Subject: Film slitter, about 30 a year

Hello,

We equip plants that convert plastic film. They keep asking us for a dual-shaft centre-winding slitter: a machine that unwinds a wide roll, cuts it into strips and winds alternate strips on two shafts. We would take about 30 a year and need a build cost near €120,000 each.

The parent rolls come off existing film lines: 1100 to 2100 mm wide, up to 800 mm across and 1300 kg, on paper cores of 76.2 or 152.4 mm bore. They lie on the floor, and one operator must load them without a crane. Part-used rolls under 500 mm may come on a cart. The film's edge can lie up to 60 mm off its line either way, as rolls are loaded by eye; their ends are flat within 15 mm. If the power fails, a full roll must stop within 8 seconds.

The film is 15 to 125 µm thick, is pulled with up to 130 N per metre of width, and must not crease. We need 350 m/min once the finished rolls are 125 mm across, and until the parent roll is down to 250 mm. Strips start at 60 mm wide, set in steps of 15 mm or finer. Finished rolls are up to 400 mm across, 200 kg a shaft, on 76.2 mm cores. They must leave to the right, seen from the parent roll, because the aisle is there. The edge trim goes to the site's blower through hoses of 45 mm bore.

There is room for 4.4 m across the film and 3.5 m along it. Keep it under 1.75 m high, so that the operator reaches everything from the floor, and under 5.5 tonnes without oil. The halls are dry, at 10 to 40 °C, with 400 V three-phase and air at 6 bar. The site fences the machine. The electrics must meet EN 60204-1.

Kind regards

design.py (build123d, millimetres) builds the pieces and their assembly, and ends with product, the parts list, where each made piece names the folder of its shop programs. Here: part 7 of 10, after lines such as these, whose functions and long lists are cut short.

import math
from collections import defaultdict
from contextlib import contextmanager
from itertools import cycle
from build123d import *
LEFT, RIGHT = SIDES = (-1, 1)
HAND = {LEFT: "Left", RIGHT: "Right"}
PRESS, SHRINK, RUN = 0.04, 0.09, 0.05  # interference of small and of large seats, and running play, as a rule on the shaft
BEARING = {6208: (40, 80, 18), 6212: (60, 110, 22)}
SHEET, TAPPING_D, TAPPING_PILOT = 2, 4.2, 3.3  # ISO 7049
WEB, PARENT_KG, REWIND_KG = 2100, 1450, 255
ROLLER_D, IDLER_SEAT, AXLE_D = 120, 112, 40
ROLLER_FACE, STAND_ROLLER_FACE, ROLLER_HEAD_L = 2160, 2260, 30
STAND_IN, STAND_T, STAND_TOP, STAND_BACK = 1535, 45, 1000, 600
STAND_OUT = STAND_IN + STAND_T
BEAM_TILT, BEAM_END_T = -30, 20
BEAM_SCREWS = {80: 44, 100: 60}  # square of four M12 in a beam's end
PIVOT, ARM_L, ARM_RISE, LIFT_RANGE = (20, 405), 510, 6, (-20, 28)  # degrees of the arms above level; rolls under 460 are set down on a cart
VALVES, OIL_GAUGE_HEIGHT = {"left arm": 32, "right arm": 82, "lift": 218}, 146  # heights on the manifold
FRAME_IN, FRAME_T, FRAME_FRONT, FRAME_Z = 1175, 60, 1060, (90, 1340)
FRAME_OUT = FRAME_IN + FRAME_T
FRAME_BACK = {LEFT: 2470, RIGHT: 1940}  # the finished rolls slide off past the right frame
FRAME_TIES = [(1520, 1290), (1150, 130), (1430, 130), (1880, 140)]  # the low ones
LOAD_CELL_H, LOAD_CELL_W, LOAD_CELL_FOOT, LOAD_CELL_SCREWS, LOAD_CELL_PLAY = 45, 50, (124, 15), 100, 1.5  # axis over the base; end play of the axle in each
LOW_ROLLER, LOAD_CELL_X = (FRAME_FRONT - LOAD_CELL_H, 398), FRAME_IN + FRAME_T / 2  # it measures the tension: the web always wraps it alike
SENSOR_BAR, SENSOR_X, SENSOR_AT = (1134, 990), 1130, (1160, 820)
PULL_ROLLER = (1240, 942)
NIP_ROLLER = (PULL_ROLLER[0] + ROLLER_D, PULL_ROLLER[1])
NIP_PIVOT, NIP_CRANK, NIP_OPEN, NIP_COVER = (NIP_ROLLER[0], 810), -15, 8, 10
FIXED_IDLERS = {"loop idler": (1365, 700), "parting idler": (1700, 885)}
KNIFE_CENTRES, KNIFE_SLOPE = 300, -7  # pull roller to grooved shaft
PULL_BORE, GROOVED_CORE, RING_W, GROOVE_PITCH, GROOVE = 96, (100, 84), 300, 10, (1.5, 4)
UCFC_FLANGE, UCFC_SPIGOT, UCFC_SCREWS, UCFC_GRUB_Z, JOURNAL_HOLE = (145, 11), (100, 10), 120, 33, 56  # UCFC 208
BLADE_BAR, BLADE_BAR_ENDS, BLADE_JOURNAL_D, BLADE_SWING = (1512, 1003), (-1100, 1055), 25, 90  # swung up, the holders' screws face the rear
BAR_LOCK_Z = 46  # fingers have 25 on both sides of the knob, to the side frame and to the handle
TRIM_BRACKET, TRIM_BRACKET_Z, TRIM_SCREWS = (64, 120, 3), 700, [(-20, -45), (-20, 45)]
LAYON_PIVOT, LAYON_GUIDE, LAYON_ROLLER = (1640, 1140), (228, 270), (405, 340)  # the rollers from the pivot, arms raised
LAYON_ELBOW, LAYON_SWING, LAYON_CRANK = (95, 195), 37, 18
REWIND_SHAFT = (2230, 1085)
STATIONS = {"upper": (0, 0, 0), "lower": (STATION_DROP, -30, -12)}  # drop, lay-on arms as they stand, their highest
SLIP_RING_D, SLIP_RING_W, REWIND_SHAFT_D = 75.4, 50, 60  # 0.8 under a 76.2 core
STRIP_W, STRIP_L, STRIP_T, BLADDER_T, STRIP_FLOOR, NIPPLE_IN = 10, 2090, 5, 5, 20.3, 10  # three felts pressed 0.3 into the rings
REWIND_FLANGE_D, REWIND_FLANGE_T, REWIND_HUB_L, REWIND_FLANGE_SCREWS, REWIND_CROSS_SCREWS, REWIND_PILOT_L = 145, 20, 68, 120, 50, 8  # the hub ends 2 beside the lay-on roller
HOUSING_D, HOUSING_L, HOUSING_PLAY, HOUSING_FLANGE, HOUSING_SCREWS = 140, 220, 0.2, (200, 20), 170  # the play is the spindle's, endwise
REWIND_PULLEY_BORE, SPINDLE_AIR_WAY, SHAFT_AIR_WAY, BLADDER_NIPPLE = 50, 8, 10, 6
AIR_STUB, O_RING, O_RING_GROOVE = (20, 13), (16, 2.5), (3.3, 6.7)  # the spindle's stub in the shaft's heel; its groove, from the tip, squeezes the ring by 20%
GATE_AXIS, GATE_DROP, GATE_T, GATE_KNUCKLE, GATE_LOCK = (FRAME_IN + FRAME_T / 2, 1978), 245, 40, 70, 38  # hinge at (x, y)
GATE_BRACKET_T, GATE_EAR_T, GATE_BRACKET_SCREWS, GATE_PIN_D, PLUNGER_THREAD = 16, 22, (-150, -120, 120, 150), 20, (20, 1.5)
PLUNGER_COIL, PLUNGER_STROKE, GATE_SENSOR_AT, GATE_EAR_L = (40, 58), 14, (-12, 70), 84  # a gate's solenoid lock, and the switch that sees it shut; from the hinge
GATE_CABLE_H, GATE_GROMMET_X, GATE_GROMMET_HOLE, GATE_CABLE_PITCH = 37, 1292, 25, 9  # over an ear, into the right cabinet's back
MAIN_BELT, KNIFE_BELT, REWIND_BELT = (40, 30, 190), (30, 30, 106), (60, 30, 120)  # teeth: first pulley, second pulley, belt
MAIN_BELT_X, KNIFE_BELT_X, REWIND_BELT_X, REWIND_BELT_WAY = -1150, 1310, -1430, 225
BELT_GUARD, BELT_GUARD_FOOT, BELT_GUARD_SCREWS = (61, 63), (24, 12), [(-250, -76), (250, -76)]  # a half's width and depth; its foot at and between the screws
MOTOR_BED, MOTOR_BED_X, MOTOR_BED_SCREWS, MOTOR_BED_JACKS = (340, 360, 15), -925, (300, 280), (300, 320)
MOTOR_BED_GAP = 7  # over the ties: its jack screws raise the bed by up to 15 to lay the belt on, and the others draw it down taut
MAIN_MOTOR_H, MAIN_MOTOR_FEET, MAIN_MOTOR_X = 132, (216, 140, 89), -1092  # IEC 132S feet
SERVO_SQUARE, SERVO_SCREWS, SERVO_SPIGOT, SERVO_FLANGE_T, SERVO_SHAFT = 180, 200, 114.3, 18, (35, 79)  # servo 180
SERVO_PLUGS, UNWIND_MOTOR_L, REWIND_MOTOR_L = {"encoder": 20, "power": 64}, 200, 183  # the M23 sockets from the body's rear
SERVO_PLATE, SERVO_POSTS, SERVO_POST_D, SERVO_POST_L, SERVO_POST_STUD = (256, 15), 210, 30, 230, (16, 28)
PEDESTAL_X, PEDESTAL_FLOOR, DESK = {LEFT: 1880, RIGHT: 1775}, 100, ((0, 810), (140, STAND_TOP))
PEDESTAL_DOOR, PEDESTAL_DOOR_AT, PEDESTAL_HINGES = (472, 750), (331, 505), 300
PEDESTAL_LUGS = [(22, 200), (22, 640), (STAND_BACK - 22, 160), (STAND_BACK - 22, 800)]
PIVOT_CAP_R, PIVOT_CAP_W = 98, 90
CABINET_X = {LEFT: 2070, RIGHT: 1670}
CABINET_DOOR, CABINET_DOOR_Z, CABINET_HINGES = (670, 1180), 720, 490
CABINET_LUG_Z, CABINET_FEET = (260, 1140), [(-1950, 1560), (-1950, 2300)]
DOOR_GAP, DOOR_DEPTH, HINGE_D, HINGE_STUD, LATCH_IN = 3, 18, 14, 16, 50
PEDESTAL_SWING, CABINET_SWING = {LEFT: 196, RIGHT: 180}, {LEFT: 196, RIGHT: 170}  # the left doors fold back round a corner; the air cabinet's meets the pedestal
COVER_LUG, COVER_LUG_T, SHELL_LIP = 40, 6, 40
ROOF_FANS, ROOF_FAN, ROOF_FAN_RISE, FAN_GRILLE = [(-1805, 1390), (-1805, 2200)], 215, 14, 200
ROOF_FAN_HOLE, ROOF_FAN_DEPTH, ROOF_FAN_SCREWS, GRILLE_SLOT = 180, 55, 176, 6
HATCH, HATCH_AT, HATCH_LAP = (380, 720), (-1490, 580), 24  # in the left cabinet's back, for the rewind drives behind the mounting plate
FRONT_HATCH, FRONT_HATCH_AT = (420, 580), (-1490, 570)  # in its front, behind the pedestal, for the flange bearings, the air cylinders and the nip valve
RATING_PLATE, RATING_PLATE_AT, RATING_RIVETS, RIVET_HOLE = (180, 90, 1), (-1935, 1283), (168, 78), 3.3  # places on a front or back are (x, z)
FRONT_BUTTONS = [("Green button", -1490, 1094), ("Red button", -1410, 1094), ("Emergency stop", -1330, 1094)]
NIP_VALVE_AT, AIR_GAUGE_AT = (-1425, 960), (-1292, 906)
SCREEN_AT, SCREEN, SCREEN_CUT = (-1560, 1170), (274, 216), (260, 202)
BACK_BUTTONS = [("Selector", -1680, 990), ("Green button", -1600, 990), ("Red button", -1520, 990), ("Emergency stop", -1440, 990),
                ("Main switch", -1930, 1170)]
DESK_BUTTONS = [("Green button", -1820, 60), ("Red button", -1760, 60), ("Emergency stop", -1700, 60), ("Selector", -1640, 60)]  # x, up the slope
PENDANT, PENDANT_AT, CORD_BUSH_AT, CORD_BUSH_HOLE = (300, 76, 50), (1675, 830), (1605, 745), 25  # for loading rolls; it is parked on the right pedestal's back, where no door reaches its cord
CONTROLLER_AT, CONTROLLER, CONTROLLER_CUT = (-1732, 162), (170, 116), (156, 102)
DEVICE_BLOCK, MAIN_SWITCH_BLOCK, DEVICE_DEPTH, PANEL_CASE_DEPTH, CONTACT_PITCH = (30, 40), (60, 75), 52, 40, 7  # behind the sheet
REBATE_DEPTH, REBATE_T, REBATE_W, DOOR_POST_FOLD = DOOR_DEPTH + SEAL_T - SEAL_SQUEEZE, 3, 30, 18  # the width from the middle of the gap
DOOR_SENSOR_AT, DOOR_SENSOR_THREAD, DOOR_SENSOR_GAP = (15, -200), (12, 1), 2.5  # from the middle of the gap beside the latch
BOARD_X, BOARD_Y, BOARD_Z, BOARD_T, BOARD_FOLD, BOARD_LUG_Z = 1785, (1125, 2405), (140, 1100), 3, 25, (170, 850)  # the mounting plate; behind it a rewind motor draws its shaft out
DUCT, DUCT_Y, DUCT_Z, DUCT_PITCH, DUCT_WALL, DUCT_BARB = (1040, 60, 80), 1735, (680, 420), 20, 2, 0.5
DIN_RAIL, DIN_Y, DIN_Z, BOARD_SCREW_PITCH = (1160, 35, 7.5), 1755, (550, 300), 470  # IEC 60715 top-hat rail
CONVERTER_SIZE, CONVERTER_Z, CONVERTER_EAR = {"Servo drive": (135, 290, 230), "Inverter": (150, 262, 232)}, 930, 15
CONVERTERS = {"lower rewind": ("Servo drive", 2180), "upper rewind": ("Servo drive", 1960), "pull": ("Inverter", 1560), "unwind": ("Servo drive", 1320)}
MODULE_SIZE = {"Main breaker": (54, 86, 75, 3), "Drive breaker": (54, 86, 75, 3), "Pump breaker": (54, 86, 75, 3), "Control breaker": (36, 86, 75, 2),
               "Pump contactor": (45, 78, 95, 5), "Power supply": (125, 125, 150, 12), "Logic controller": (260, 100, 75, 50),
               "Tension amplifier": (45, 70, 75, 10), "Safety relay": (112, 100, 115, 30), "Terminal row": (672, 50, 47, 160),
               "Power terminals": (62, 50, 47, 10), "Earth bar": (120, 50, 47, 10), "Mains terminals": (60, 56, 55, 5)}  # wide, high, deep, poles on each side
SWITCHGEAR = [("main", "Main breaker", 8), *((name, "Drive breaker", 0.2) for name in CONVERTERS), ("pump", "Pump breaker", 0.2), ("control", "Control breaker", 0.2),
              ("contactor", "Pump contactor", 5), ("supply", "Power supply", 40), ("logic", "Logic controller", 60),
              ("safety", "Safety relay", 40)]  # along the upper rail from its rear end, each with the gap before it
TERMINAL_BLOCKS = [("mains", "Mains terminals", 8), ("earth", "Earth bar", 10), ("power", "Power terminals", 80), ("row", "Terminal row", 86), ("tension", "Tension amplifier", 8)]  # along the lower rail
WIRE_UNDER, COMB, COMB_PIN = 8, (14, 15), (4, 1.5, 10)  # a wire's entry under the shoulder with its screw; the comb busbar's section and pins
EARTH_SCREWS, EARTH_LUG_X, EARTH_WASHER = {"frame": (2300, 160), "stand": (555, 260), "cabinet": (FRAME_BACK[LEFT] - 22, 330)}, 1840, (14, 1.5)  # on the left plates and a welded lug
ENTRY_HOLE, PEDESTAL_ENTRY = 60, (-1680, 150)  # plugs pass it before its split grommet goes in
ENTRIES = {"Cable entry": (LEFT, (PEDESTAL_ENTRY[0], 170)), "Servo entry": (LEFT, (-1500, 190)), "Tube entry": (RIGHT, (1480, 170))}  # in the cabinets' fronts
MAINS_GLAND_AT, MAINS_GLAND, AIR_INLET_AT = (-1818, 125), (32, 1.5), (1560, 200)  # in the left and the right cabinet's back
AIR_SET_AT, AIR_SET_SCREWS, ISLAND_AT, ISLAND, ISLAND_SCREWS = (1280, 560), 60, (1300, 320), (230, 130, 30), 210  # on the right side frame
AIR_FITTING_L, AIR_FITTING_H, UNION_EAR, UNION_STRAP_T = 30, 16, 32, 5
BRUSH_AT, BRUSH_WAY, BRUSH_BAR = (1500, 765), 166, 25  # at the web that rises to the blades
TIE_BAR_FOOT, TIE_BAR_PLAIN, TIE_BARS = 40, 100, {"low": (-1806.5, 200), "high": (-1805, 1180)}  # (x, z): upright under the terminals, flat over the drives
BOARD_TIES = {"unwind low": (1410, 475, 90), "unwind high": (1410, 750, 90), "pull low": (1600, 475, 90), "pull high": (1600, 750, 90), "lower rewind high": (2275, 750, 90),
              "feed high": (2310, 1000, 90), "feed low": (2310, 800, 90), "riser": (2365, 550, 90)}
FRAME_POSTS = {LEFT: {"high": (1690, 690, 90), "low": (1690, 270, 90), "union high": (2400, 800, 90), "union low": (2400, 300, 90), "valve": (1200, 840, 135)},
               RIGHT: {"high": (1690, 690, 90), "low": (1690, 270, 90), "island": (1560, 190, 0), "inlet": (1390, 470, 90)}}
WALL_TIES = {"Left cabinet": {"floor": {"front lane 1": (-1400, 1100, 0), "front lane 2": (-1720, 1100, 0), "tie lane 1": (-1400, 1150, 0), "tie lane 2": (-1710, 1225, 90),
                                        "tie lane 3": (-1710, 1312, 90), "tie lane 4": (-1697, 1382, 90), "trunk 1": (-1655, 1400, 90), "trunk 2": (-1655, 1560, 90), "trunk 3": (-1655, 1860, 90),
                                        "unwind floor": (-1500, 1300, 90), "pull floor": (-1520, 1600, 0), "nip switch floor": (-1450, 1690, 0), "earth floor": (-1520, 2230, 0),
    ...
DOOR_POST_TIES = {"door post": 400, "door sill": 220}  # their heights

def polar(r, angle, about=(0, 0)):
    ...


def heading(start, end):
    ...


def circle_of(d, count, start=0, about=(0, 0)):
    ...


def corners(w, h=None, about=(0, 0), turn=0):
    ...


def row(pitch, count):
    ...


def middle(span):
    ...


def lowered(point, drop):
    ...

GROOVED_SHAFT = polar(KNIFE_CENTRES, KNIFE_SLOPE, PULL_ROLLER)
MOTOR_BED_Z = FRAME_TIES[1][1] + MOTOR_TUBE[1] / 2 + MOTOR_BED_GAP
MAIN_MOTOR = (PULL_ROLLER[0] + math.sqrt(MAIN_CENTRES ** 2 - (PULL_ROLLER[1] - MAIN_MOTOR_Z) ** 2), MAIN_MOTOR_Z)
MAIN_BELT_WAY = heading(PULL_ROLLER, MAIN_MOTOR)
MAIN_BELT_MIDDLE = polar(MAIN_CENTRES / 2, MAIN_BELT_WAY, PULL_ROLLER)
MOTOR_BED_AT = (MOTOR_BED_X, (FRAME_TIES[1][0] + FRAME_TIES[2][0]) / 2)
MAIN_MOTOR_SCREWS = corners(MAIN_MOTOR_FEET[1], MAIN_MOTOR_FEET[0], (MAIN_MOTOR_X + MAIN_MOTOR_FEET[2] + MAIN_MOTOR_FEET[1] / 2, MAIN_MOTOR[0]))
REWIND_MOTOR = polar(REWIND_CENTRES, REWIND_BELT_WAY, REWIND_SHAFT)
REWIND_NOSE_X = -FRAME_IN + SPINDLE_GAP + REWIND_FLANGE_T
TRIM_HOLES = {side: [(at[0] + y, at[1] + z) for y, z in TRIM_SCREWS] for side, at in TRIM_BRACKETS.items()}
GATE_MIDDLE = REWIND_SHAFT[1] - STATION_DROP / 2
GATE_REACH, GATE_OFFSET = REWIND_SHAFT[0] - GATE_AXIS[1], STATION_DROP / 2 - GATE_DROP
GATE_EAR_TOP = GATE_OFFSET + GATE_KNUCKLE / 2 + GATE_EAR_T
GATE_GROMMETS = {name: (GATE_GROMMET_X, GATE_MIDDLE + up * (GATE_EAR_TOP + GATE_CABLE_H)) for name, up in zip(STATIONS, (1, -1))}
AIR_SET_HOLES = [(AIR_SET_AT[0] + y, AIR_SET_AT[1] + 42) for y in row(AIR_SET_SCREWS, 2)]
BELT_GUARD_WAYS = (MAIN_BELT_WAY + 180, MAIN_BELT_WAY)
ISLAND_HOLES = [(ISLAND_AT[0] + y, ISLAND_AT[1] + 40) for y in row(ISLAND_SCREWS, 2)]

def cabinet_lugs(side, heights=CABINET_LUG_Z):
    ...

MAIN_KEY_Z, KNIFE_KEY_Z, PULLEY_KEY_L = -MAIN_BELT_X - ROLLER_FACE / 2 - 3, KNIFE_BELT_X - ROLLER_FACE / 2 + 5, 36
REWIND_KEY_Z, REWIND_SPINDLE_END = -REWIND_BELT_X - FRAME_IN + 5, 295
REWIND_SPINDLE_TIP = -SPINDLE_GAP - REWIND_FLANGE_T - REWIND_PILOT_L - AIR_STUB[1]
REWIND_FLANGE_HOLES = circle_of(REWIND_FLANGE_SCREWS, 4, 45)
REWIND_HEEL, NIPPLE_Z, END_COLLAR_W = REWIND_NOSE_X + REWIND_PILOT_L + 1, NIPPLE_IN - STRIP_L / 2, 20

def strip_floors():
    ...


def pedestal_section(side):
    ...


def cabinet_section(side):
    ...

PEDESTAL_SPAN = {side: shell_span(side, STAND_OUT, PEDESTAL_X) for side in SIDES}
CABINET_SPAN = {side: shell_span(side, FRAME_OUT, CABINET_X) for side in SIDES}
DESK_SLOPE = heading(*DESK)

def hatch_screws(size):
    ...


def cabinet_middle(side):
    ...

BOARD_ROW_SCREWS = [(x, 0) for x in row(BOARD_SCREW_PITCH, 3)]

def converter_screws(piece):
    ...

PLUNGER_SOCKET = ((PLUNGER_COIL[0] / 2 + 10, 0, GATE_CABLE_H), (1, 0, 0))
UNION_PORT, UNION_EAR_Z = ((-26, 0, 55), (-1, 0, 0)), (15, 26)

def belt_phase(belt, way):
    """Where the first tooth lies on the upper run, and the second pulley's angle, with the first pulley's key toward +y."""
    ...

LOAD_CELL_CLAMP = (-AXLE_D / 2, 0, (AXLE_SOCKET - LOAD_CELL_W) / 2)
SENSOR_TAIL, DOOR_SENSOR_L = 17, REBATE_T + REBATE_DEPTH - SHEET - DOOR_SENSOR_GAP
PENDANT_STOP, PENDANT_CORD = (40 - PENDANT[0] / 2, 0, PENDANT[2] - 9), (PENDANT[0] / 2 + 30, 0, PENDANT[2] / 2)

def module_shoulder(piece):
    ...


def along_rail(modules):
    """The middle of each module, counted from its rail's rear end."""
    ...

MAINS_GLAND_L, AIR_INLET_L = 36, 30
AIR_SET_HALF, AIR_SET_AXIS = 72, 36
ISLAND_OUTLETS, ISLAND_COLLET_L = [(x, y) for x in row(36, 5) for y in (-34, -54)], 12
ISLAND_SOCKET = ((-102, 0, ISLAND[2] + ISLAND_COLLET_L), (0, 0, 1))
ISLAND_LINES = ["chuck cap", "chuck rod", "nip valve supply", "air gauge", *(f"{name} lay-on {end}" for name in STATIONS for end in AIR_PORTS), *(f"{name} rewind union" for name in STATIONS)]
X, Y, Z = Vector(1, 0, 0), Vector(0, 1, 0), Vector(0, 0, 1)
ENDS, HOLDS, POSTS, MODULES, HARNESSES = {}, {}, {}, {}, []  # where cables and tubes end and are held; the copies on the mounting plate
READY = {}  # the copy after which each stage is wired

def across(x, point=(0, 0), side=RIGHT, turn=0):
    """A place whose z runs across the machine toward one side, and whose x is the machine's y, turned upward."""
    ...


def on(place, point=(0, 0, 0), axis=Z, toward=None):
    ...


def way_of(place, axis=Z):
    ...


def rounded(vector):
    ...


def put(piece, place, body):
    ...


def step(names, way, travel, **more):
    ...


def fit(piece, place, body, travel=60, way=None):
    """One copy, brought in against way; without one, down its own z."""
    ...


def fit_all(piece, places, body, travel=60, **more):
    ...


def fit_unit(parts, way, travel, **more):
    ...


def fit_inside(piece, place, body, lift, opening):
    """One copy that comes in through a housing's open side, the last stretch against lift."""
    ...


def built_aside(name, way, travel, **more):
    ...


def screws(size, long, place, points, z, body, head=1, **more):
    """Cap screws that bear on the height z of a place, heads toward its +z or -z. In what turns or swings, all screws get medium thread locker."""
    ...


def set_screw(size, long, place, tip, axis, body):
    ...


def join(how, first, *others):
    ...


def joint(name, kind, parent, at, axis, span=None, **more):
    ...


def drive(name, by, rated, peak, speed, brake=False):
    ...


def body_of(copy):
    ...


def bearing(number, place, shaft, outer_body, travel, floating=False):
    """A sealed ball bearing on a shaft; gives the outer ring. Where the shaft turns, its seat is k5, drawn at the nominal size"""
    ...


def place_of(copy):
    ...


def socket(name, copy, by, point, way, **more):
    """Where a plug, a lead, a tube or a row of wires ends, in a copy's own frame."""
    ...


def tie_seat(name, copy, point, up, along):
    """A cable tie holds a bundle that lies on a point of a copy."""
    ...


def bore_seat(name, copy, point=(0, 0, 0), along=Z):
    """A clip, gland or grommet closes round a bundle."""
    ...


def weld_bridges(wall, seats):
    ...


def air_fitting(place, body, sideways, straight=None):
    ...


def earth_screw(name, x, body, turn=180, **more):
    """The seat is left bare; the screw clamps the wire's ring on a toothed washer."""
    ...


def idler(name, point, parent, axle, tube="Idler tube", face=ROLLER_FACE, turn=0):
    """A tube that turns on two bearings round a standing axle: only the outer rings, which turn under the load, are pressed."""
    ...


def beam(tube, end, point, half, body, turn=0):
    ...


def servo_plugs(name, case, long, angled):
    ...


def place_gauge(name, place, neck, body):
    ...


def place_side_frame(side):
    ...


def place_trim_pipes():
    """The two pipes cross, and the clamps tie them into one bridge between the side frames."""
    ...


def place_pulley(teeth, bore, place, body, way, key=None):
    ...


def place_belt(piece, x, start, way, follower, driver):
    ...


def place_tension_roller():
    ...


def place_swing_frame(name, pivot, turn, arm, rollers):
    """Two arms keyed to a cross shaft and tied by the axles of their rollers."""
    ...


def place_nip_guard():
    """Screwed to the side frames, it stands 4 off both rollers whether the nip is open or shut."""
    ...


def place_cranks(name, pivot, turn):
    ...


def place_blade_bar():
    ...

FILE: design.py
def place_rewind(name, drop):
    body, point, motor_at = f"{name} rewind", lowered(REWIND_SHAFT, drop), lowered(REWIND_MOTOR, drop)
    seat, nose = across(-FRAME_IN, point, LEFT), across(REWIND_NOSE_X, point)
    joint(body, "hinge", "frame", seat.position, -X)
    fit("Spindle housing", seat, "frame", 70)
    screws(12, 40, seat, circle_of(HOUSING_SCREWS, 4, 45), FRAME_T + HOUSING_FLANGE[1], "frame")
    with built_aside(body + " spindle", X, 310):
        spindle = fit("Rewind spindle", seat, body)
        fit("O-ring", on(seat, (0, 0, REWIND_SPINDLE_TIP + middle(O_RING_GROOVE))), body, 20, X)
        bearing(6212, seat, spindle, "frame", 310)
        fit("Spindle spacer", on(seat, (0, 0, BEARING[6212][2])), body, 290)
    bearing(6212, on(seat, (0, 0, HOUSING_L - BEARING[6212][2])), spindle, "frame", 110)
    fit("Lock nut KM12", on(seat, (0, 0, HOUSING_L)), body, 90)
    large = place_pulley(REWIND_BELT[0], REWIND_PULLEY_BORE, across(REWIND_BELT_X, point, LEFT), body, -X, on(seat, (0, 0, REWIND_KEY_Z)))
    base, turn = across(-FRAME_OUT, motor_at, LEFT, REWIND_BELT_WAY), belt_phase(REWIND_BELT, REWIND_BELT_WAY)[1]
    fit_all("Servo post", [on(base, (x, y, 0)) for x, y in corners(SERVO_POSTS)], "frame")
    fit("Servo plate", on(base, (0, 0, SERVO_POST_L)), "frame")
    strap = on(base, (0, 0, SERVO_POST_L + SERVO_PLATE[1]))
    screws(12, 40, strap, corners(SERVO_POSTS)[2:], 0, "frame")
    flange_x = -FRAME_OUT - SERVO_POST_L - SERVO_PLATE[1]
    face = across(flange_x, motor_at, RIGHT, REWIND_BELT_WAY)
    with built_aside(body + " motor", -X, 100):
        motor = fit_unit([("Rewind motor case", face, "frame"), ("Rewind motor shaft", across(flange_x, motor_at, RIGHT, turn), body + " motor")], -X, 60)
        small = place_pulley(REWIND_BELT[1], SERVO_SHAFT[0], across(REWIND_BELT_X, motor_at, LEFT, turn), body + " motor", X)
    screws(12, 30, face, circle_of(SERVO_SCREWS, 4, 45), -SERVO_FLANGE_T, "frame", -1)
    place_belt("Rewind belt", REWIND_BELT_X, point, REWIND_BELT_WAY, small, large)
    union = across(-FRAME_IN - REWIND_SPINDLE_END, point, LEFT, REWIND_BELT_WAY)
    fit("Union strap", strap, "frame", 230)
    screws(12, 40, strap, corners(SERVO_POSTS)[:2], UNION_STRAP_T, "frame")
    fit_unit([("Union rotor", union, body), ("Union housing", union, "frame")], -X, 40)
    screws(5, 16, union, [(UNION_EAR, 0)], UNION_EAR_Z[1], "frame")
    air_fitting(on(union, *UNION_PORT, -Y), "frame", body + " union")
    servo_plugs(body, motor[0], REWIND_MOTOR_L, False)
    with built_aside(body + " shaft", X, 60):
        centre = across(0, point)
        fit("Rewind shaft", centre, body)
        for floor in strip_floors():
            fit("Strip bladder", centre * Location(floor), body, 30)
            felt = fit("Friction strip", centre * Location(floor.offset(BLADDER_T)), body, 30)
        for k, x in enumerate(row(SLIP_RING_W, WEB // SLIP_RING_W), 1):
            ring = fit("Slip ring", across(x, point), f"{name} ring {k}", FRAME_OUT - x)
            joint(f"{name} ring {k}", "hinge", body, (x, *point), X, holds_by=[felt, ring])  # the air's pressure on the felts sets the torque at which it slips
        collar = across(WEB / 2 + RUN, point)
        fit("End collar", collar, body, 170)
        set_screw(6, 6, collar, (REWIND_SHAFT_D / 2 - RUN, 0, END_COLLAR_W / 2), X, body)
        fit("Rewind flange", nose, body, 80, -X)
        for x, y in circle_of(82, 3):
            fit("Screw M8x25", on(nose, (x, y, REWIND_CROSS_SCREWS), (x, y, 0)), body, 40)
    screws(12, 25, nose, REWIND_FLANGE_HOLES, REWIND_FLANGE_T - 13, body)
    joint(body + " motor", "hinge", "frame", face.position, -X)
    drive(body, motor, 55, 140, 6900)


def place_gates():
    """A roll cart, which stands apart, takes the weight of the finished rolls before a gate is opened."""
    centre = Pos(*GATE_AXIS, GATE_MIDDLE)
    fit("Gate bracket", centre, "frame", way=Y)
    screws(12, 40, on(centre, axis=Y), [(0, z) for z in GATE_BRACKET_SCREWS], FRAME_BACK[RIGHT] - GATE_AXIS[1] + GATE_BRACKET_T, "frame")
    for (name, (drop, *_)), up in zip(STATIONS.items(), (1, -1)):
        body, centre_body, cup_at = f"{name} gate", f"{name} centre", across(GATE_AXIS[0], lowered(REWIND_SHAFT, drop))
        with built_aside(body, X, 80):
            gate = fit("Gate", across(GATE_AXIS[0], (GATE_AXIS[1], GATE_MIDDLE + up * GATE_OFFSET), up), body)
            with built_aside(centre_body, X * up, 70):
                ring = bearing(6208, on(cup_at, (0, 0, -BEARING[6208][2] / 2)), fit("Centre cup", cup_at, centre_body), body, 40)
                fit("Circlip 40", on(cup_at, (0, 0, BEARING[6208][2] / 2)), centre_body)
            join("press", gate, ring)
            fit("Bore circlip 80", on(cup_at, (0, 0, up * BEARING[6208][2] / 2), Z * up), body, 30)
        lock = on(centre, (0, GATE_LOCK, up * GATE_EAR_TOP), Z * up)
        bolt = fit_unit([("Plunger body", lock, "frame"), ("Plunger pin", lock, body + " lock")], Z * up, 45)
        sensor = on(centre, (*GATE_SENSOR_AT, up * GATE_EAR_TOP), Z * up)
        socket(body + " switch", fit("Door sensor", sensor, "frame", 30), "lead", (0, 0, SENSOR_TAIL), Z)
        socket(body + " lock", bolt[0], "M8 6", *PLUNGER_SOCKET)
        joint(body + " lock", "slide", "frame", lock.position, Z * up, (0, PLUNGER_STROKE))
        drive(body + " lock", bolt, 30, 45, 100)  # the coil draws the pin, against a spring inside that locks the gate when the power is off
        joint(body, "hinge", "frame", centre.position, -Z, (0, 93), after={body + " lock": PLUNGER_STROKE})
        joint(centre_body, "hinge", body, cup_at.position, -X)
    fit("Gate pin", centre, "frame", 250)
    set_screw(8, 20, centre, ((GATE_PIN_D - RUN) / 2, 0, 0), X, "frame")


def place_main_section():
    place_side_frame(LEFT)
    for k, point in enumerate(FRAME_TIES):
        with built_aside(f"frame tie {k + 1}", X, 60):
            beam("Motor tie" if k in (1, 2) else "Frame tie", "Small beam end", point, FRAME_IN - BEAM_END_T, "frame")
        screws(12, 65, across(-FRAME_OUT, point, LEFT), corners(BEAM_SCREWS[80]), -13, "frame")
    bed = Pos(*MOTOR_BED_AT, MOTOR_BED_Z)
    motor_turn, knife_turn = belt_phase(MAIN_BELT, MAIN_BELT_WAY)[1], belt_phase(KNIFE_BELT, KNIFE_SLOPE)[1]
    with built_aside("motor bed", Z, 60):
        fit("Motor bed", bed, "frame")  # it, the servo plates and the eccentric are set and clamped, and have no joint
        fit_all("Set screw M12x40", [on(bed, (*at, 40 - MOTOR_BED_GAP)) for at in corners(*MOTOR_BED_JACKS)], "frame")
    screws(8, 45, bed, corners(*MOTOR_BED_SCREWS), MOTOR_BED[2], "frame")
    with built_aside("main motor", Z, 60):
        motor = fit_unit([("Main motor case", across(MAIN_MOTOR_X, MAIN_MOTOR, LEFT), "frame"), ("Main motor shaft", across(MAIN_MOTOR_X, MAIN_MOTOR, LEFT, motor_turn), "main motor")], Z, 60)
        small = place_pulley(MAIN_BELT[1], 38, across(MAIN_BELT_X, MAIN_MOTOR, turn=motor_turn), "main motor", -X)
    for way, feet in zip(SIDES, (MAIN_MOTOR_SCREWS[::2], MAIN_MOTOR_SCREWS[1::2])):
        screws(10, 25, Pos(0, 0, MOTOR_BED_Z), feet, MOTOR_BED[2] + 15, "frame", path=[[0, 0, 32], [0, way * 150, 0], [0, 0, 300]])
    with built_aside("pull roller", X, 200):  # its journals and the grooved shaft's are shrunk in; both rollers are then trued and balanced
        join("press", fit("Pull roller tube", across(0, PULL_ROLLER), "pull roller"),
             *[fit("Pull journal", across(side * ROLLER_FACE / 2, PULL_ROLLER, side), "pull roller", 70) for side in SIDES])
        large = place_pulley(MAIN_BELT[0], 45, across(MAIN_BELT_X, PULL_ROLLER), "pull roller", -X, across(-ROLLER_FACE / 2 - MAIN_KEY_Z, PULL_ROLLER))
    place_belt("Main belt", MAIN_BELT_X, PULL_ROLLER, MAIN_BELT_WAY, small, large)
    for way, out in zip(BELT_GUARD_WAYS, (70, 200)):
        guard = across(-FRAME_IN, MAIN_BELT_MIDDLE, turn=way)
        fit_all("Belt guard", [guard], "frame", path=[rounded(way_of(guard, Y) * -out), [0, 0, 1100]])
        screws(6, 12, guard, BELT_GUARD_SCREWS, SHEET, "frame")
    with built_aside("grooved shaft", X, 200):
        core, nut = fit("Grooved shaft core", across(0, GROOVED_SHAFT), "grooved shaft"), across(-WEB / 2, GROOVED_SHAFT, LEFT)
        join("press", core, *[fit("Grooved shaft journal", across(side * ROLLER_FACE / 2, GROOVED_SHAFT, side, knife_turn), "grooved shaft", 70) for side in SIDES],
             fit("Ring collar", across(WEB / 2, GROOVED_SHAFT), "grooved shaft", 320))
        for x in reversed(row(RING_W, WEB // RING_W)):
            fit("Grooved ring", across(x, GROOVED_SHAFT), "grooved shaft", 1420 + x, -X)
        fit("Ring nut", nut, "grooved shaft", 320)
        set_screw(6, 6, nut, (*polar(GROOVED_CORE[0] / 2, 45), (ROLLER_FACE - WEB) / 4), (X + Y).normalized(), "grooved shaft")
    for name, point in (("pull roller", PULL_ROLLER), ("grooved shaft", GROOVED_SHAFT), ("main motor", MAIN_MOTOR)):
        joint(name, "hinge", "frame", (0, *point), -X)
    drive("pull roller", motor, 47, 90, 6500)
    for name, point in FIXED_IDLERS.items():
        with built_aside(name, X, 60):
            idler(name, point, "frame", "Frame axle")
    with built_aside("edge sensor", X, 60):
        carrier = across(SENSOR_X, SENSOR_BAR)
        fit("Sensor bar", across(0, SENSOR_BAR), "frame")
        fit("Sensor carrier", carrier, "frame")  # slid along the bar to the web's edge and clamped; it has no joint
        fit("Star knob", on(carrier, (-AXLE_D / 2 - 25, 0, 10), -X), "frame")
        fit("Edge sensor", across(SENSOR_X, SENSOR_AT, LEFT), "frame")
        screws(5, 30, across(SENSOR_X, SENSOR_AT), [(y, 0) for y in row(30, 2)], 20, "frame")
    fit("Static brush", across(0, BRUSH_AT, turn=BRUSH_WAY), "frame")
    with built_aside("blade bar", X, 60, turn={"at": [0, *BLADE_BAR], "axis": [1, 0, 0], "angle": BLADE_SWING}):
        place_blade_bar()
    joint("nip", "hinge", "frame", (0, *NIP_PIVOT), -X, (0, NIP_OPEN))
    with built_aside("nip", X, 100, turn={"at": [0, *NIP_PIVOT], "axis": [-1, 0, 0], "angle": NIP_OPEN}):
        fit("Cross shaft", across(0, NIP_PIVOT, turn=NIP_CRANK), "nip")
        place_swing_frame("nip", NIP_PIVOT, 0, "Nip lever", {"nip roller": (NIP_ROLLER, "Nip core")})
    for name, (drop, turn, top) in STATIONS.items():
        body, pivot = f"{name} lay-on", lowered(LAYON_PIVOT, drop)
        joint(body, "hinge", "frame", (0, *pivot), X, (-LAYON_SWING - turn, top - turn))
        with built_aside(body, X, 100):
            idler(f"{name} pivot idler", pivot, body, "Cross shaft", turn=LAYON_CRANK + turn)
            rollers = {f"{name} {kind}": (polar(math.hypot(*at), heading((0, 0), at) + turn, pivot),) for kind, at in (("arm idler", LAYON_GUIDE), ("lay-on roller", LAYON_ROLLER))}
            place_swing_frame(body, pivot, turn, "Lay-on arm", rollers)
    with built_aside("trim pipes", Y, 700):
        place_trim_pipes()
    for name, (drop, *_) in STATIONS.items():
        place_rewind(name, drop)
    place_side_frame(RIGHT)
    for point in FRAME_TIES:
        screws(12, 65, across(FRAME_OUT, point), corners(BEAM_SCREWS[80]), -13, "frame")
    for side in SIDES:
        screws(16, 70, across(0), [SENSOR_BAR, *FIXED_IDLERS.values()], side * (FRAME_OUT - 17), "frame", side)
        screws(6, 65, across(0), [BRUSH_AT], side * (FRAME_OUT - 7), "frame", side)
        screws(6, 12, across(0), TRIM_HOLES[side], side * (FRAME_IN - TRIM_BRACKET[2]), "frame", -side)
        for body, point in (("pull roller", PULL_ROLLER), ("grooved shaft", GROOVED_SHAFT)):
            seat = across(side * FRAME_OUT, point, side)
            fit_unit([("Flange bearing housing", seat, "frame"), ("Flange bearing ring", seat, body)], X * side, 120)
            screws(12, 35, seat, circle_of(UCFC_SCREWS, 4, 45), UCFC_FLANGE[1], "frame")
            set_screw(8, 8, seat, (0, AXLE_D / 2, UCFC_GRUB_Z), Y, body)
    place_nip_guard()
    knife = [place_pulley(KNIFE_BELT[0], 35, across(KNIFE_BELT_X, point, turn=turn), body, X, across(ROLLER_FACE / 2 + KNIFE_KEY_Z, point, turn=turn))
             for body, point, turn in (("grooved shaft", GROOVED_SHAFT, knife_turn), ("pull roller", PULL_ROLLER, 0))]
    place_belt("Knife belt", KNIFE_BELT_X, PULL_ROLLER, KNIFE_SLOPE, *knife)
    place_tension_roller()
    lock = fit("Star knob", Pos(FRAME_IN - BAR_LOCK_Z, BLADE_BAR[0], BLADE_BAR[1] + (BLADE_JOURNAL_D - RUN) / 2 + 25), "frame", 30)
    joint("blade bar", "hinge", "frame", (0, *BLADE_BAR), X, (0, BLADE_SWING), holds_by=[lock, "Blade bar-1"])
    place_cranks("nip", NIP_PIVOT, NIP_CRANK)
    for name, (drop, turn, _) in STATIONS.items():
        place_cranks(f"{name} lay-on", lowered(LAYON_PIVOT, drop), LAYON_CRANK + turn)
    place_gates()
    earth_screw("frame", FRAME_OUT, "frame")
    for side, posts in FRAME_POSTS.items():
        POSTS.update(zip([(side, name) for name in posts], fit_all("Tie post", [across(side * FRAME_OUT, at, side, turn) for *at, turn in posts.values()], "frame", 15)))
    place_air_set()


def place_low_idler():
    with built_aside("low idler", -Y, 100):
        idler("low idler", LOW_ROLLER, "frame", "Sensing axle")
        cells = [across(side * LOAD_CELL_X, LOW_ROLLER, side) for side in SIDES]
        for side, cell in zip(SIDES, cells):
            socket(f"{HAND[side].lower()} load cell", fit("Load cell", cell, "frame"), "lead", (LOAD_CELL_H, 0, 0), X)
        set_screw(8, 12, cells[0], Vector(LOAD_CELL_CLAMP) + X * RUN / 2, -X, "frame")  # in the right cell the axle floats
    screws(10, 35, on(Pos(0, FRAME_FRONT, LOW_ROLLER[1]), axis=-Y), corners(2 * LOAD_CELL_X, LOAD_CELL_SCREWS), LOAD_CELL_FOOT[1], "frame", path=[[0, -120, 0], [0, 0, 1300]])


def side_face(side, x, point):
    """A place on a housing's outer face: z outward, y up."""
    return on(Pos(side * x, *point), axis=X * side, toward=Y * side)


def on_desk(at):
    return on(on(Pos(0, *DESK[0]), axis=(0, *polar(1, DESK_SLOPE + 90))), (*at, 0))


def on_front(at):
    return on(Pos(at[0], FRAME_FRONT, at[1]), axis=-Y)


def on_back(at, side=LEFT):
    return on(Pos(at[0], FRAME_BACK[side], at[1]), axis=Y, toward=-X)


def place_air_set():
    unit = fit("Air set", side_face(RIGHT, FRAME_OUT, AIR_SET_AT), "frame")
    screws(6, 12, across(FRAME_OUT), AIR_SET_HOLES, 3, "frame")
    island = fit("Valve island", side_face(RIGHT, FRAME_OUT, ISLAND_AT), "frame")
    *_, READY["frame"] = screws(6, 40, across(FRAME_OUT), ISLAND_HOLES, ISLAND[2], "frame")
    for name, end in (("in", 1), ("out", -1)):
        socket(f"air set {name}", unit, "fitting", (end * AIR_SET_HALF, 0, AIR_SET_AXIS), X * end)
    socket("island in", island, "fitting", (-ISLAND[0] / 2 - ISLAND_COLLET_L, 0, ISLAND[2] / 2), -X)
    socket("island", island, "M17 12", *ISLAND_SOCKET)
    for name, at in zip(ISLAND_LINES, ISLAND_OUTLETS):
        socket(f"{name} outlet", island, "fitting", (*at, ISLAND[2] + ISLAND_COLLET_L), Z)


def place_switchgear():
    """The plate is wired on the bench, and the ducts are shut, before it goes into the cabinet."""
    def at(y, z):
        return side_face(LEFT, BOARD_X, (y, z))

    with built_aside("switchgear", X, 0, path=[[-10, 0, 0], [0, 0, 45], [70, 0, 0], [0, 0, -45], [800, 0, 0]]):
        board = fit("Mounting plate", across(-BOARD_X), "frame")
        for name, (y, z, turn) in BOARD_TIES.items():
            behind = name.startswith(tuple(CONVERTERS))
            tie_seat(name, board, (BOARD_T * behind - BOARD_X, y, z), X if behind else -X, Vector(0, *polar(1, turn)))
        ducts, rails = (fit_all(piece, [at(y, z) for z in heights], "frame") for piece, y, heights in (("Wire duct", DUCT_Y, DUCT_Z), ("Top-hat rail", DIN_Y, DIN_Z)))
        for duct, rail in zip(ducts, rails):
            screws(5, 8, place_of(duct), BOARD_ROW_SCREWS, DUCT_WALL, "frame")
            screws(5, 8, place_of(rail), BOARD_ROW_SCREWS, 1, "frame")
        for rail, z, modules in zip(rails, DIN_Z, (SWITCHGEAR, TERMINAL_BLOCKS)):
            for name, (piece, y) in along_rail(modules).items():
                MODULES[name] = fit(piece, at(y, z), "frame")
                join("snap", rail, MODULES[name])
        under = (0, -MODULE_SIZE["Main breaker"][1] / 2, module_shoulder("Main breaker") - WIRE_UNDER)
        join("clamp", MODULES["main"], fit("Comb busbar", on(at(DIN_Y, DIN_Z[0]), under), "frame", 15, -Z))
        for name, (piece, y) in CONVERTERS.items():
            MODULES[f"{name} drive"] = fit(piece, at(y, CONVERTER_Z), "frame")
            *_, READY["plate"] = screws(5, 8, at(y, CONVERTER_Z), converter_screws(piece), 3, "frame")
        for duct in ducts:
            join("snap", duct, fit("Duct lid", on(place_of(duct), (0, 0, DUCT[2])), "frame"))
    *_, READY["cabinet"] = screws(6, 10, across(-BOARD_X), cabinet_lugs(LEFT, BOARD_LUG_Z), 0, "frame", -1, path=[[-20, 0, 0], [0, 0, -40], [700, 0, 0]])


def place_entry(name, piece, wall, place):
    join("snap", wall, bore_seat(name, fit(piece, place, body_of(wall), 30)))


def place_door(name, piece, kind, face, size, hinge, rise, swing, parent, opening):
    latch, out = on(face, (-hinge * (size[0] / 2 - LATCH_IN), 0, 0), toward=X * -hinge), way_of(face)
    gap = (size[0] + DOOR_GAP) / 2
    pins = [on(face, (hinge * gap, y, 0)) for y in (-rise, rise)]
    sensor = on(face, (hinge * (DOOR_SENSOR_AT[0] - gap), DOOR_SENSOR_AT[1], -REBATE_DEPTH - REBATE_T), -Z)
    socket(name, fit_inside("Door sensor", sensor, parent, out * -40, opening), "lead", (0, 0, SENSOR_TAIL), Z)
    with built_aside(name, out, 60):
        pan = fit(piece, face, name)
        join("clamp", pan, fit(f"{kind} seal", face, name, way=-out))
        if kind == "Cabinet":
            join("glue", pan, fit("Cabinet filter mat", face, name, way=-out))
        fit_unit([("Latch case", latch, name), ("Latch handle", latch, name + " latch")], out, 40)
        fit("Latch nut", latch, name, 35, -out)
        for pin in pins:
            fit_unit([(f"{HAND[hinge]} hinge pin leaf", pin, parent), (f"{HAND[hinge]} hinge door leaf", pin, name)], out, 20)
            fit("Nut M6", on(pin, (-hinge * HINGE_STUD, 20, -SHEET), -Z), name, 30)
    for pin in pins:
        fit_inside("Nut M6", on(pin, (hinge * HINGE_STUD, -20, -SHEET), -Z), parent, out * -40, opening)
    fit_inside("Latch cam", latch, name + " latch", out * -30, opening)
    joint(name, "hinge", parent, on(pin, (0, 0, HINGE_D / 2)).position, Z * hinge, (0, swing), after={name + " latch": 90})
    joint(name + " latch", "hinge", name, latch.position, out, (0, 90))


def place_housing(side, kind, inner, outer, span, lugs, doorway, body):
    """The welded sheet box, with the rebate of its doorway."""
    name, seat = f"{HAND[side]} {kind}", side_face(side, outer, doorway)
    shell = fit(f"{name} shell", across(span[0]), body)
    floor, front = fit(f"{name} floor", across(span[0]), body, way=-Z), len(lugs) // 2
    angles = step([put("Cover lug", across(side * inner, at, side, 0 if k < front else 180), body) for k, at in enumerate(lugs)], X * -side, 60)
    join("weld", shell, floor, *angles[:front])
    join("weld", shell if name == "Left cabinet" else floor, *angles[front:])
    (fore, low), *_, (back, top), _ = (cabinet_section if kind == "cabinet" else pedestal_section)(side)
    walls = {"floor": (floor, Z, low + SHEET * (1 + (name == "Left cabinet"))), "roof": (shell, -Z, top - SHEET),
             "front": (shell, Y, fore + SHEET), "back": (shell if name == "Left cabinet" else floor, -Y, back - SHEET)}
    for wall, ties in WALL_TIES[name].items():
        sheet, up, level = walls[wall]
        weld_bridges(sheet, {tie: on(Pos(x, v, level) if up.Z else Pos(x, level, v), axis=up) * Rot(0, 0, turn) for tie, (x, v, turn) in ties.items()})
    with built_aside(f"{name.lower()} face", X * side, 60):
        face = fit(f"{name} face", across(min(side * outer, side * (outer - SHEET))), body)
        rebate = fit(f"{name} rebate" if kind == "cabinet" else "Pedestal rebate", seat, body, way=X * -side)
        join("weld", face, rebate)
        if name == "Left cabinet":
            post = fit("Cabinet door stop", seat, body)
            join("weld", rebate, post)
            weld_bridges(post, {tie: on(seat, (0, z - CABINET_DOOR_Z, -REBATE_DEPTH - REBATE_T), -Z, Y) for tie, z in DOOR_POST_TIES.items()})
    join("weld", face, shell, floor)
    return shell, floor, face


def screw_housing(side, inner, wall, lugs, body):
    """Screws through a frame plate into the front and the rear row of lugs."""
    for way, points in zip(SIDES, (lugs[:len(lugs) // 2], lugs[len(lugs) // 2:])):
        *_, READY[side, body] = screws(6, wall, across(0), points, side * (inner + 7), body, -side, path=[[-side * (wall + 10), 0, 0], [0, way * 400, 0]])


def place_device(panel, name, place, body, opening):
    fit_unit([(f"{name} bezel", place, body), (f"{name} cap", place, body)], way_of(place), 25)  # the cap moves in its bezel, but has no joint
    contacts = fit_inside(f"{name} block", place, body, way_of(place) * -80, opening)
    socket(f"{panel} {name.lower()}", contacts, "ferrule", (0, 0, -DEVICE_DEPTH), -Z, pitch=CONTACT_PITCH)


def place_panel(name, parts, place, body):
    fit_unit([(f"{name} {part}", place, body) for part in parts], way_of(place), 60)
    fit(f"{name} clamp", place, body, 42, -way_of(place))


def place_pendant(back):
    place_entry("cord bush", "Cord bush", back, on(Pos(CORD_BUSH_AT[0], STAND_BACK, CORD_BUSH_AT[1]), axis=Y))
    case = fit("Pendant case", on(Pos(PENDANT_AT[0], STAND_BACK, PENDANT_AT[1]), axis=Y, toward=-Z), body_of(back), 30)
    join("magnet", back, case)
    socket("pendant", case, "lead", PENDANT_CORD, X)

def place_pedestal(side):
    body, name, outer = "edge guide", f"{HAND[side].lower()} pedestal", PEDESTAL_X[side]
    opening = Vector(side * (STAND_OUT - 100), *PEDESTAL_DOOR_AT)
    with built_aside(name, X * side, 200):
        shell, floor, _ = place_housing(side, "pedestal", STAND_OUT, outer, PEDESTAL_SPAN[side], PEDESTAL_LUGS, PEDESTAL_DOOR_AT, body)
        band = fit("Pivot cap band", across(side * STAND_OUT, PIVOT, side), body, way=-Y)
        join("weld", band, shell, fit("Pivot cap end", across(side * (STAND_OUT + PIVOT_CAP_W - SHEET), PIVOT, side), body))
        place_door(name + " door", "Pedestal door", "Pedestal", side_face(side, outer, PEDESTAL_DOOR_AT), PEDESTAL_DOOR, LEFT, PEDESTAL_HINGES, PEDESTAL_SWING[side], body, opening)
        if side == LEFT:
            place_entry("pedestal entry", "Cable entry", floor, on(Pos(PEDESTAL_ENTRY[0], STAND_BACK, PEDESTAL_ENTRY[1]), axis=Y))
            place_panel("Guide controller", ("case", "display", "keys"), on_desk(CONTROLLER_AT), body)
            for device, *at in DESK_BUTTONS:
                place_device("desk", device, on_desk(at), body, opening)
        else:
            place_pendant(floor)
    screw_housing(side, STAND_IN, STAND_T, PEDESTAL_LUGS, body)


def place_cabinet_fittings(opening):
    for device, *at in FRONT_BUTTONS + [("Nip valve", *NIP_VALVE_AT)]:
        place_device("front", device, on_front(at), "frame", opening)
    place_gauge("Air gauge", on_front(AIR_GAUGE_AT), 0, "frame")
    fit_inside("Air gauge block", on_front(AIR_GAUGE_AT), "frame", Y * 80, opening)
    fit("Rating plate", on_front(RATING_PLATE_AT), "frame")
    fit_all("Rivet", [on(on_front(at), (0, 0, RATING_PLATE[2])) for at in corners(*RATING_RIVETS, RATING_PLATE_AT)], "frame")
    place_panel("Touch screen", ("case",), on_back(SCREEN_AT), "frame")
    for device, *at in BACK_BUTTONS:
        place_device("back", device, on_back(at), "frame", opening)
    for at in ROOF_FANS:
        roof = Pos(*at, FRAME_Z[1])
        fit("Roof fan", roof, "frame")
        fit("Fan grille", on(roof, (0, 0, ROOF_FAN_RISE)), "frame")
        fit_all("Tapping screw 4.2x22", [on(roof, (*at, ROOF_FAN_RISE + SHEET)) for at in corners(ROOF_FAN_SCREWS)], "frame")
    for at in CABINET_FEET:
        fit("Levelling foot", Pos(*at, 0), "frame", way=-Z)
        fit_inside("Nut M16", Pos(*at, FRAME_Z[0] + 2 * SHEET), "frame", Z * 60, opening)
    gland = on_back(MAINS_GLAND_AT)
    bore_seat("mains gland", fit("Mains gland", gland, "frame", 20), (0, 0, 11))
    step([put("Mains gland nut", on(gland, (0, 0, -SHEET), -Z), "frame")], None, 0, path=[[0, -100, 0], [0, 0, 20], [900, 0, 0]])
    place_switchgear()


def place_hatches():
    """They stay off until the wiring is done."""
    for piece, size, place in (("Drive hatch", HATCH, on_back(HATCH_AT)), ("Front hatch", FRONT_HATCH, on_front(FRONT_HATCH_AT))):
        fit(piece, place, "frame")
        fit_all("Tapping screw 4.2x9.5", [on(place, (*at, SHEET)) for at in hatch_screws(size)], "frame")


def place_cabinet(side):
    outer, y, leaf = CABINET_X[side], cabinet_middle(side), (CABINET_DOOR[0] + DOOR_GAP) / 2
    doors = {"rear cabinet door": (y + leaf, LEFT), "front cabinet door": (y - leaf, RIGHT)} if side == LEFT else {"air cabinet door": (y, LEFT)}
    opening = Vector(side * (FRAME_OUT - 100), y, CABINET_DOOR_Z)
    with built_aside(f"{HAND[side].lower()} cabinet", X * side, 500):
        shell, floor, _ = place_housing(side, "cabinet", FRAME_OUT, outer, CABINET_SPAN[side], cabinet_lugs(side), (y, CABINET_DOOR_Z), "frame")
        if side == LEFT:
            bars = step([put("Tie bar", on(Pos(x, FRAME_FRONT + SHEET, z), axis=up), "frame") for (x, z), up in zip(TIE_BARS.values(), (-X, Z))], X, 700)
            join("weld", shell, *bars)
            POSTS.update(zip(TIE_BARS, bars))
            lugs = [*((BOARD_X - BOARD_T, at, RIGHT) for at in cabinet_lugs(side, BOARD_LUG_Z)), (EARTH_LUG_X, EARTH_SCREWS["cabinet"], LEFT)]
            join("weld", shell, *step([put("Cover lug", across(-x, at, way, 180 * (at[0] > y)), "frame") for x, at, way in lugs], X, 700))
            earth_screw("cabinet", EARTH_LUG_X + COVER_LUG_T, "frame", path=[[-50, 0, 0], [0, -200, 0], [-300, 0, 0]])
        join("weld", shell, fit("Cabinet gusset", across(min(side * FRAME_OUT, side * (FRAME_OUT + SHEET))), "frame", way=X * -side))
        for piece, (hand, at) in ENTRIES.items():
            if hand == side:
                place_entry(piece.lower(), piece, shell, on_front(at))
        for name, (at, hinge) in doors.items():
            place_door(name, f"{HAND[hinge]} hung door", "Cabinet", side_face(side, outer, (at, CABINET_DOOR_Z)), CABINET_DOOR, hinge, CABINET_HINGES, CABINET_SWING[side], "frame", opening)
        if side == LEFT:
            place_cabinet_fittings(opening)
        else:
            inlet = on_back(AIR_INLET_AT, side)
            socket("air inlet", fit("Air inlet", inlet, "frame"), "fitting", (0, 0, -AIR_INLET_L), -Z)
            fit_inside("Air inlet nut", on(inlet, (0, 0, -SHEET), -Z), "frame", Y * -60, opening)
            for name, at in GATE_GROMMETS.items():
                grommet = fit("Gate grommet", on_back(at, side), "frame", 20)
                join("snap", floor, grommet)
                for kind, x in zip(("lock", "switch"), row(GATE_CABLE_PITCH, 2)):
                    bore_seat(f"{name} gate {kind} entry", grommet, (x, 0, -1))
    screw_housing(side, FRAME_IN, FRAME_T, cabinet_lugs(side), "frame")


# ---------------------------------------------------------------- wiring: the nets, core by core
PHASES, BRIDGE_CORES, STOP_LINE = ["L1", "L2", "L3"], ["E+", "S+", "E-", "S-"], ["STO A", "STO B", "0V", "+24V brake"]
ENCODER_CORES = ["supply", "return", "A+", "A-", "B+", "B-", "data+", "data-"]
COILS = [*(f"{valve} coil {end}" for valve in VALVES for end in "AB"), "unloader coil"]
KEYS = [f"{axis} key {end}" for axis in (*VALVES, "quill") for end in "AB"]
AIR_COILS = [f"{valve} coil {end}" for valve in ("quill", "upper lay-on", "lower lay-on") for end in "AB"]
SUPPLIES = {"+24V logic": 0.9, "+24V": 0.8, "+24V safety": 2.6, "+24V valves": 3.6, "+24V guide": 5, "0V": 6.5}  # amps; "+24V" feeds the sensors and buttons
STOPS_IN_TURN = ["front", "pendant", "desk", "back"]


def named(owner, *nets):
    return [net if net in SUPPLIES or net == "PE" else f"{owner} {net}" for net in nets]


def stop_loop(place):
    """Both channels into an emergency stop, and on to the next."""
    k = STOPS_IN_TURN.index(place)
    return [f"stop {channel}{k + after}" for channel in "AB" for after in (0, 1)]


def switch_cores(name):
    return named(name, "+24V", "A", "0V", "B")


def motor_cores(name):
    return named(name, "U", "V", "W", "PE")


# The terminal row from its rear end. Plug-in bridges join the poles of each supply.
FIELD = {"logic feed": ["+24V logic"] * 2, "screen": ["+24V logic", "0V"],
         "back buttons": [*named("back", "+24V", "start", "halt", "jog", "crawl"), *stop_loop("back")],
         **{name: switch_cores(name) for name in ("rear cabinet door", "front cabinet door")},
         "nip switch": ["+24V", "0V", "nip shut"],
         "left box": ["+24V guide", "0V", "+24V", "edge+", "edge-", "guide on", "guide fault", "lift low", "lift high",
                      *named("left pedestal door", "A", "B"), *named("desk", "start", "halt", "jog", "crawl"), *stop_loop("desk")],
         "right box": [*COILS, *["0V"] * 4, "+24V", "quill position", "quill pressure", *named("right pedestal door", "A", "B"), *KEYS, *stop_loop("pendant")],
         **{f"{name} gate lock": named(f"{name} gate", "coil", "A", "0V", "B", "locked A", "locked B") for name in STATIONS},
         **{f"{name} gate switch": switch_cores(f"{name} gate") for name in STATIONS},
         "air cabinet door": switch_cores("air cabinet door"),
         "edge sensor": ["+24V", "edge-", "0V", "edge+"],
         "island": ["+24V", "bladder return", "0V", "upper bladder", "lower bladder", *AIR_COILS],
         "front buttons": [*named("front", "+24V", "start", "halt"), *stop_loop("front")]}
ROW = [(name, net) for name, nets in FIELD.items() for net in (None, *nets)]  # a spare pole parts two cables
ROW_POLES = {pole: entry for pole, entry in enumerate(ROW, MODULE_SIZE["Terminal row"][3] - len(ROW) + 1) if entry[1]}
ABOVE, BELOW = 1, -1
CONTROL = {  # the nets on each module's poles, from the first that is used
    ("contactor", BELOW, 4): ["contactor coil", "0V"],
    ("supply", BELOW, 6): [*SUPPLIES, "0V"],
    ("logic", BELOW, 1): ["+24V logic", "+24V valves", "0V", *named("back", "start", "halt", "jog", "crawl"), "nip shut", "guide on", "guide fault", "lift low", "lift high",
                          *named("desk", "start", "halt", "jog", "crawl"), *COILS, "quill position", "quill pressure", *KEYS, *AIR_COILS,
                          "bladder return", "upper bladder", "lower bladder", "front start", "front halt", "safe", "reset", "unlock", "tension+", "tension-"],
    ("safety", BELOW, 1): ["+24V safety", "0V", "safe", "reset", "unlock", "contactor coil", "stop A4", "stop B4",
                           *(f"{name} door {channel}" for name in ("rear cabinet", "front cabinet", "left pedestal", "right pedestal", "air cabinet") for channel in "AB"),
                           *(net for name in STATIONS for net in named(f"{name} gate", "coil", "locked A", "locked B")), "stop A0", "stop B0"],
    ("tension", ABOVE, 1): ["+24V logic", "0V", "tension+", "tension-"]}
MAINS_AMPS, DRIVE_AMPS, PUMP_AMPS, CONTROL_AMPS, FAN_AMPS, COIL_AMPS, SIGNAL_AMPS = 31, 11, 3.5, 2.7, 0.2, 1.25, 0.1
NET_AMPS = {"PE": 0, "N": CONTROL_AMPS, **dict.fromkeys(COILS, COIL_AMPS), **{f"{name} gate coil": 0.5 for name in STATIONS}, "unwind brake+": 1, "unwind brake-": 1}
POWER_COLOURS = {"L": "brown", "L1": "brown", "U": "brown", "L2": "black", "V": "black", "L3": "grey", "W": "grey", "N": "blue", "PE": "green-yellow", "brake+": "red", "brake-": "white"}
PIN_COLOURS = ["brown", "white", "blue", "black", "grey", "pink", "violet", "orange", "red", "green", "yellow"]  # more cores are black and numbered


# ---------------------------------------------------------------- wiring: harnesses
LEAST_BEND, BEND_MARGIN, STRAIGHT = {"Cat6": 5, "screened": 5, "cable": 3, "hose": 3.5, "": 2}, 1.2, 8  # inner radii in diameters; straight out of a plug or hold
COVER_T, TIE_PITCH, STAND = 0.5, 200, "edge guide"


def rounded_way(points, r):
    """Points along each corner's arc, and the length over all. Two corners share a stretch that is too short for both."""
    steps = [b - a for a, b in zip(points, points[1:])]
    halves = [0, *(math.radians(a.get_angle(b)) / 2 for a, b in zip(steps, steps[1:])), 0]
    room = [stretch.length / (math.tan(a) + math.tan(b) or 1) for stretch, a, b in zip(steps, halves, halves[1:])]
    way, long = [], sum(stretch.length for stretch in steps)
    for k, (here, half) in enumerate(zip(points[1:-1], halves[1:])):
        a, b, radius = steps[k].normalized(), steps[k + 1].normalized(), min(r, *room[k:k + 2])
        inward, count = (b - a * a.dot(b)).normalized(), math.ceil(half * math.sqrt(radius) / 2)
        way += [here + a * radius * (math.sin(t) - math.tan(half)) + inward * radius * (1 - math.cos(t)) for t in (2 * half * n / count for n in range(count + 1))]
        long -= 2 * radius * (math.tan(half) - half)
    return [b for a, b in zip([points[0], *way], way) if min((b - a).length, (b - points[-1]).length) > 2], long


def first_corner(at, out, toward, r, straight):
    """Where a line that leaves along out turns toward a point."""
    lead = straight
    for _ in range(20):
        lead = straight + r * math.tan(math.radians(min(out.get_angle(toward - at - out * lead), 120)) / 2)
    return at + out * lead
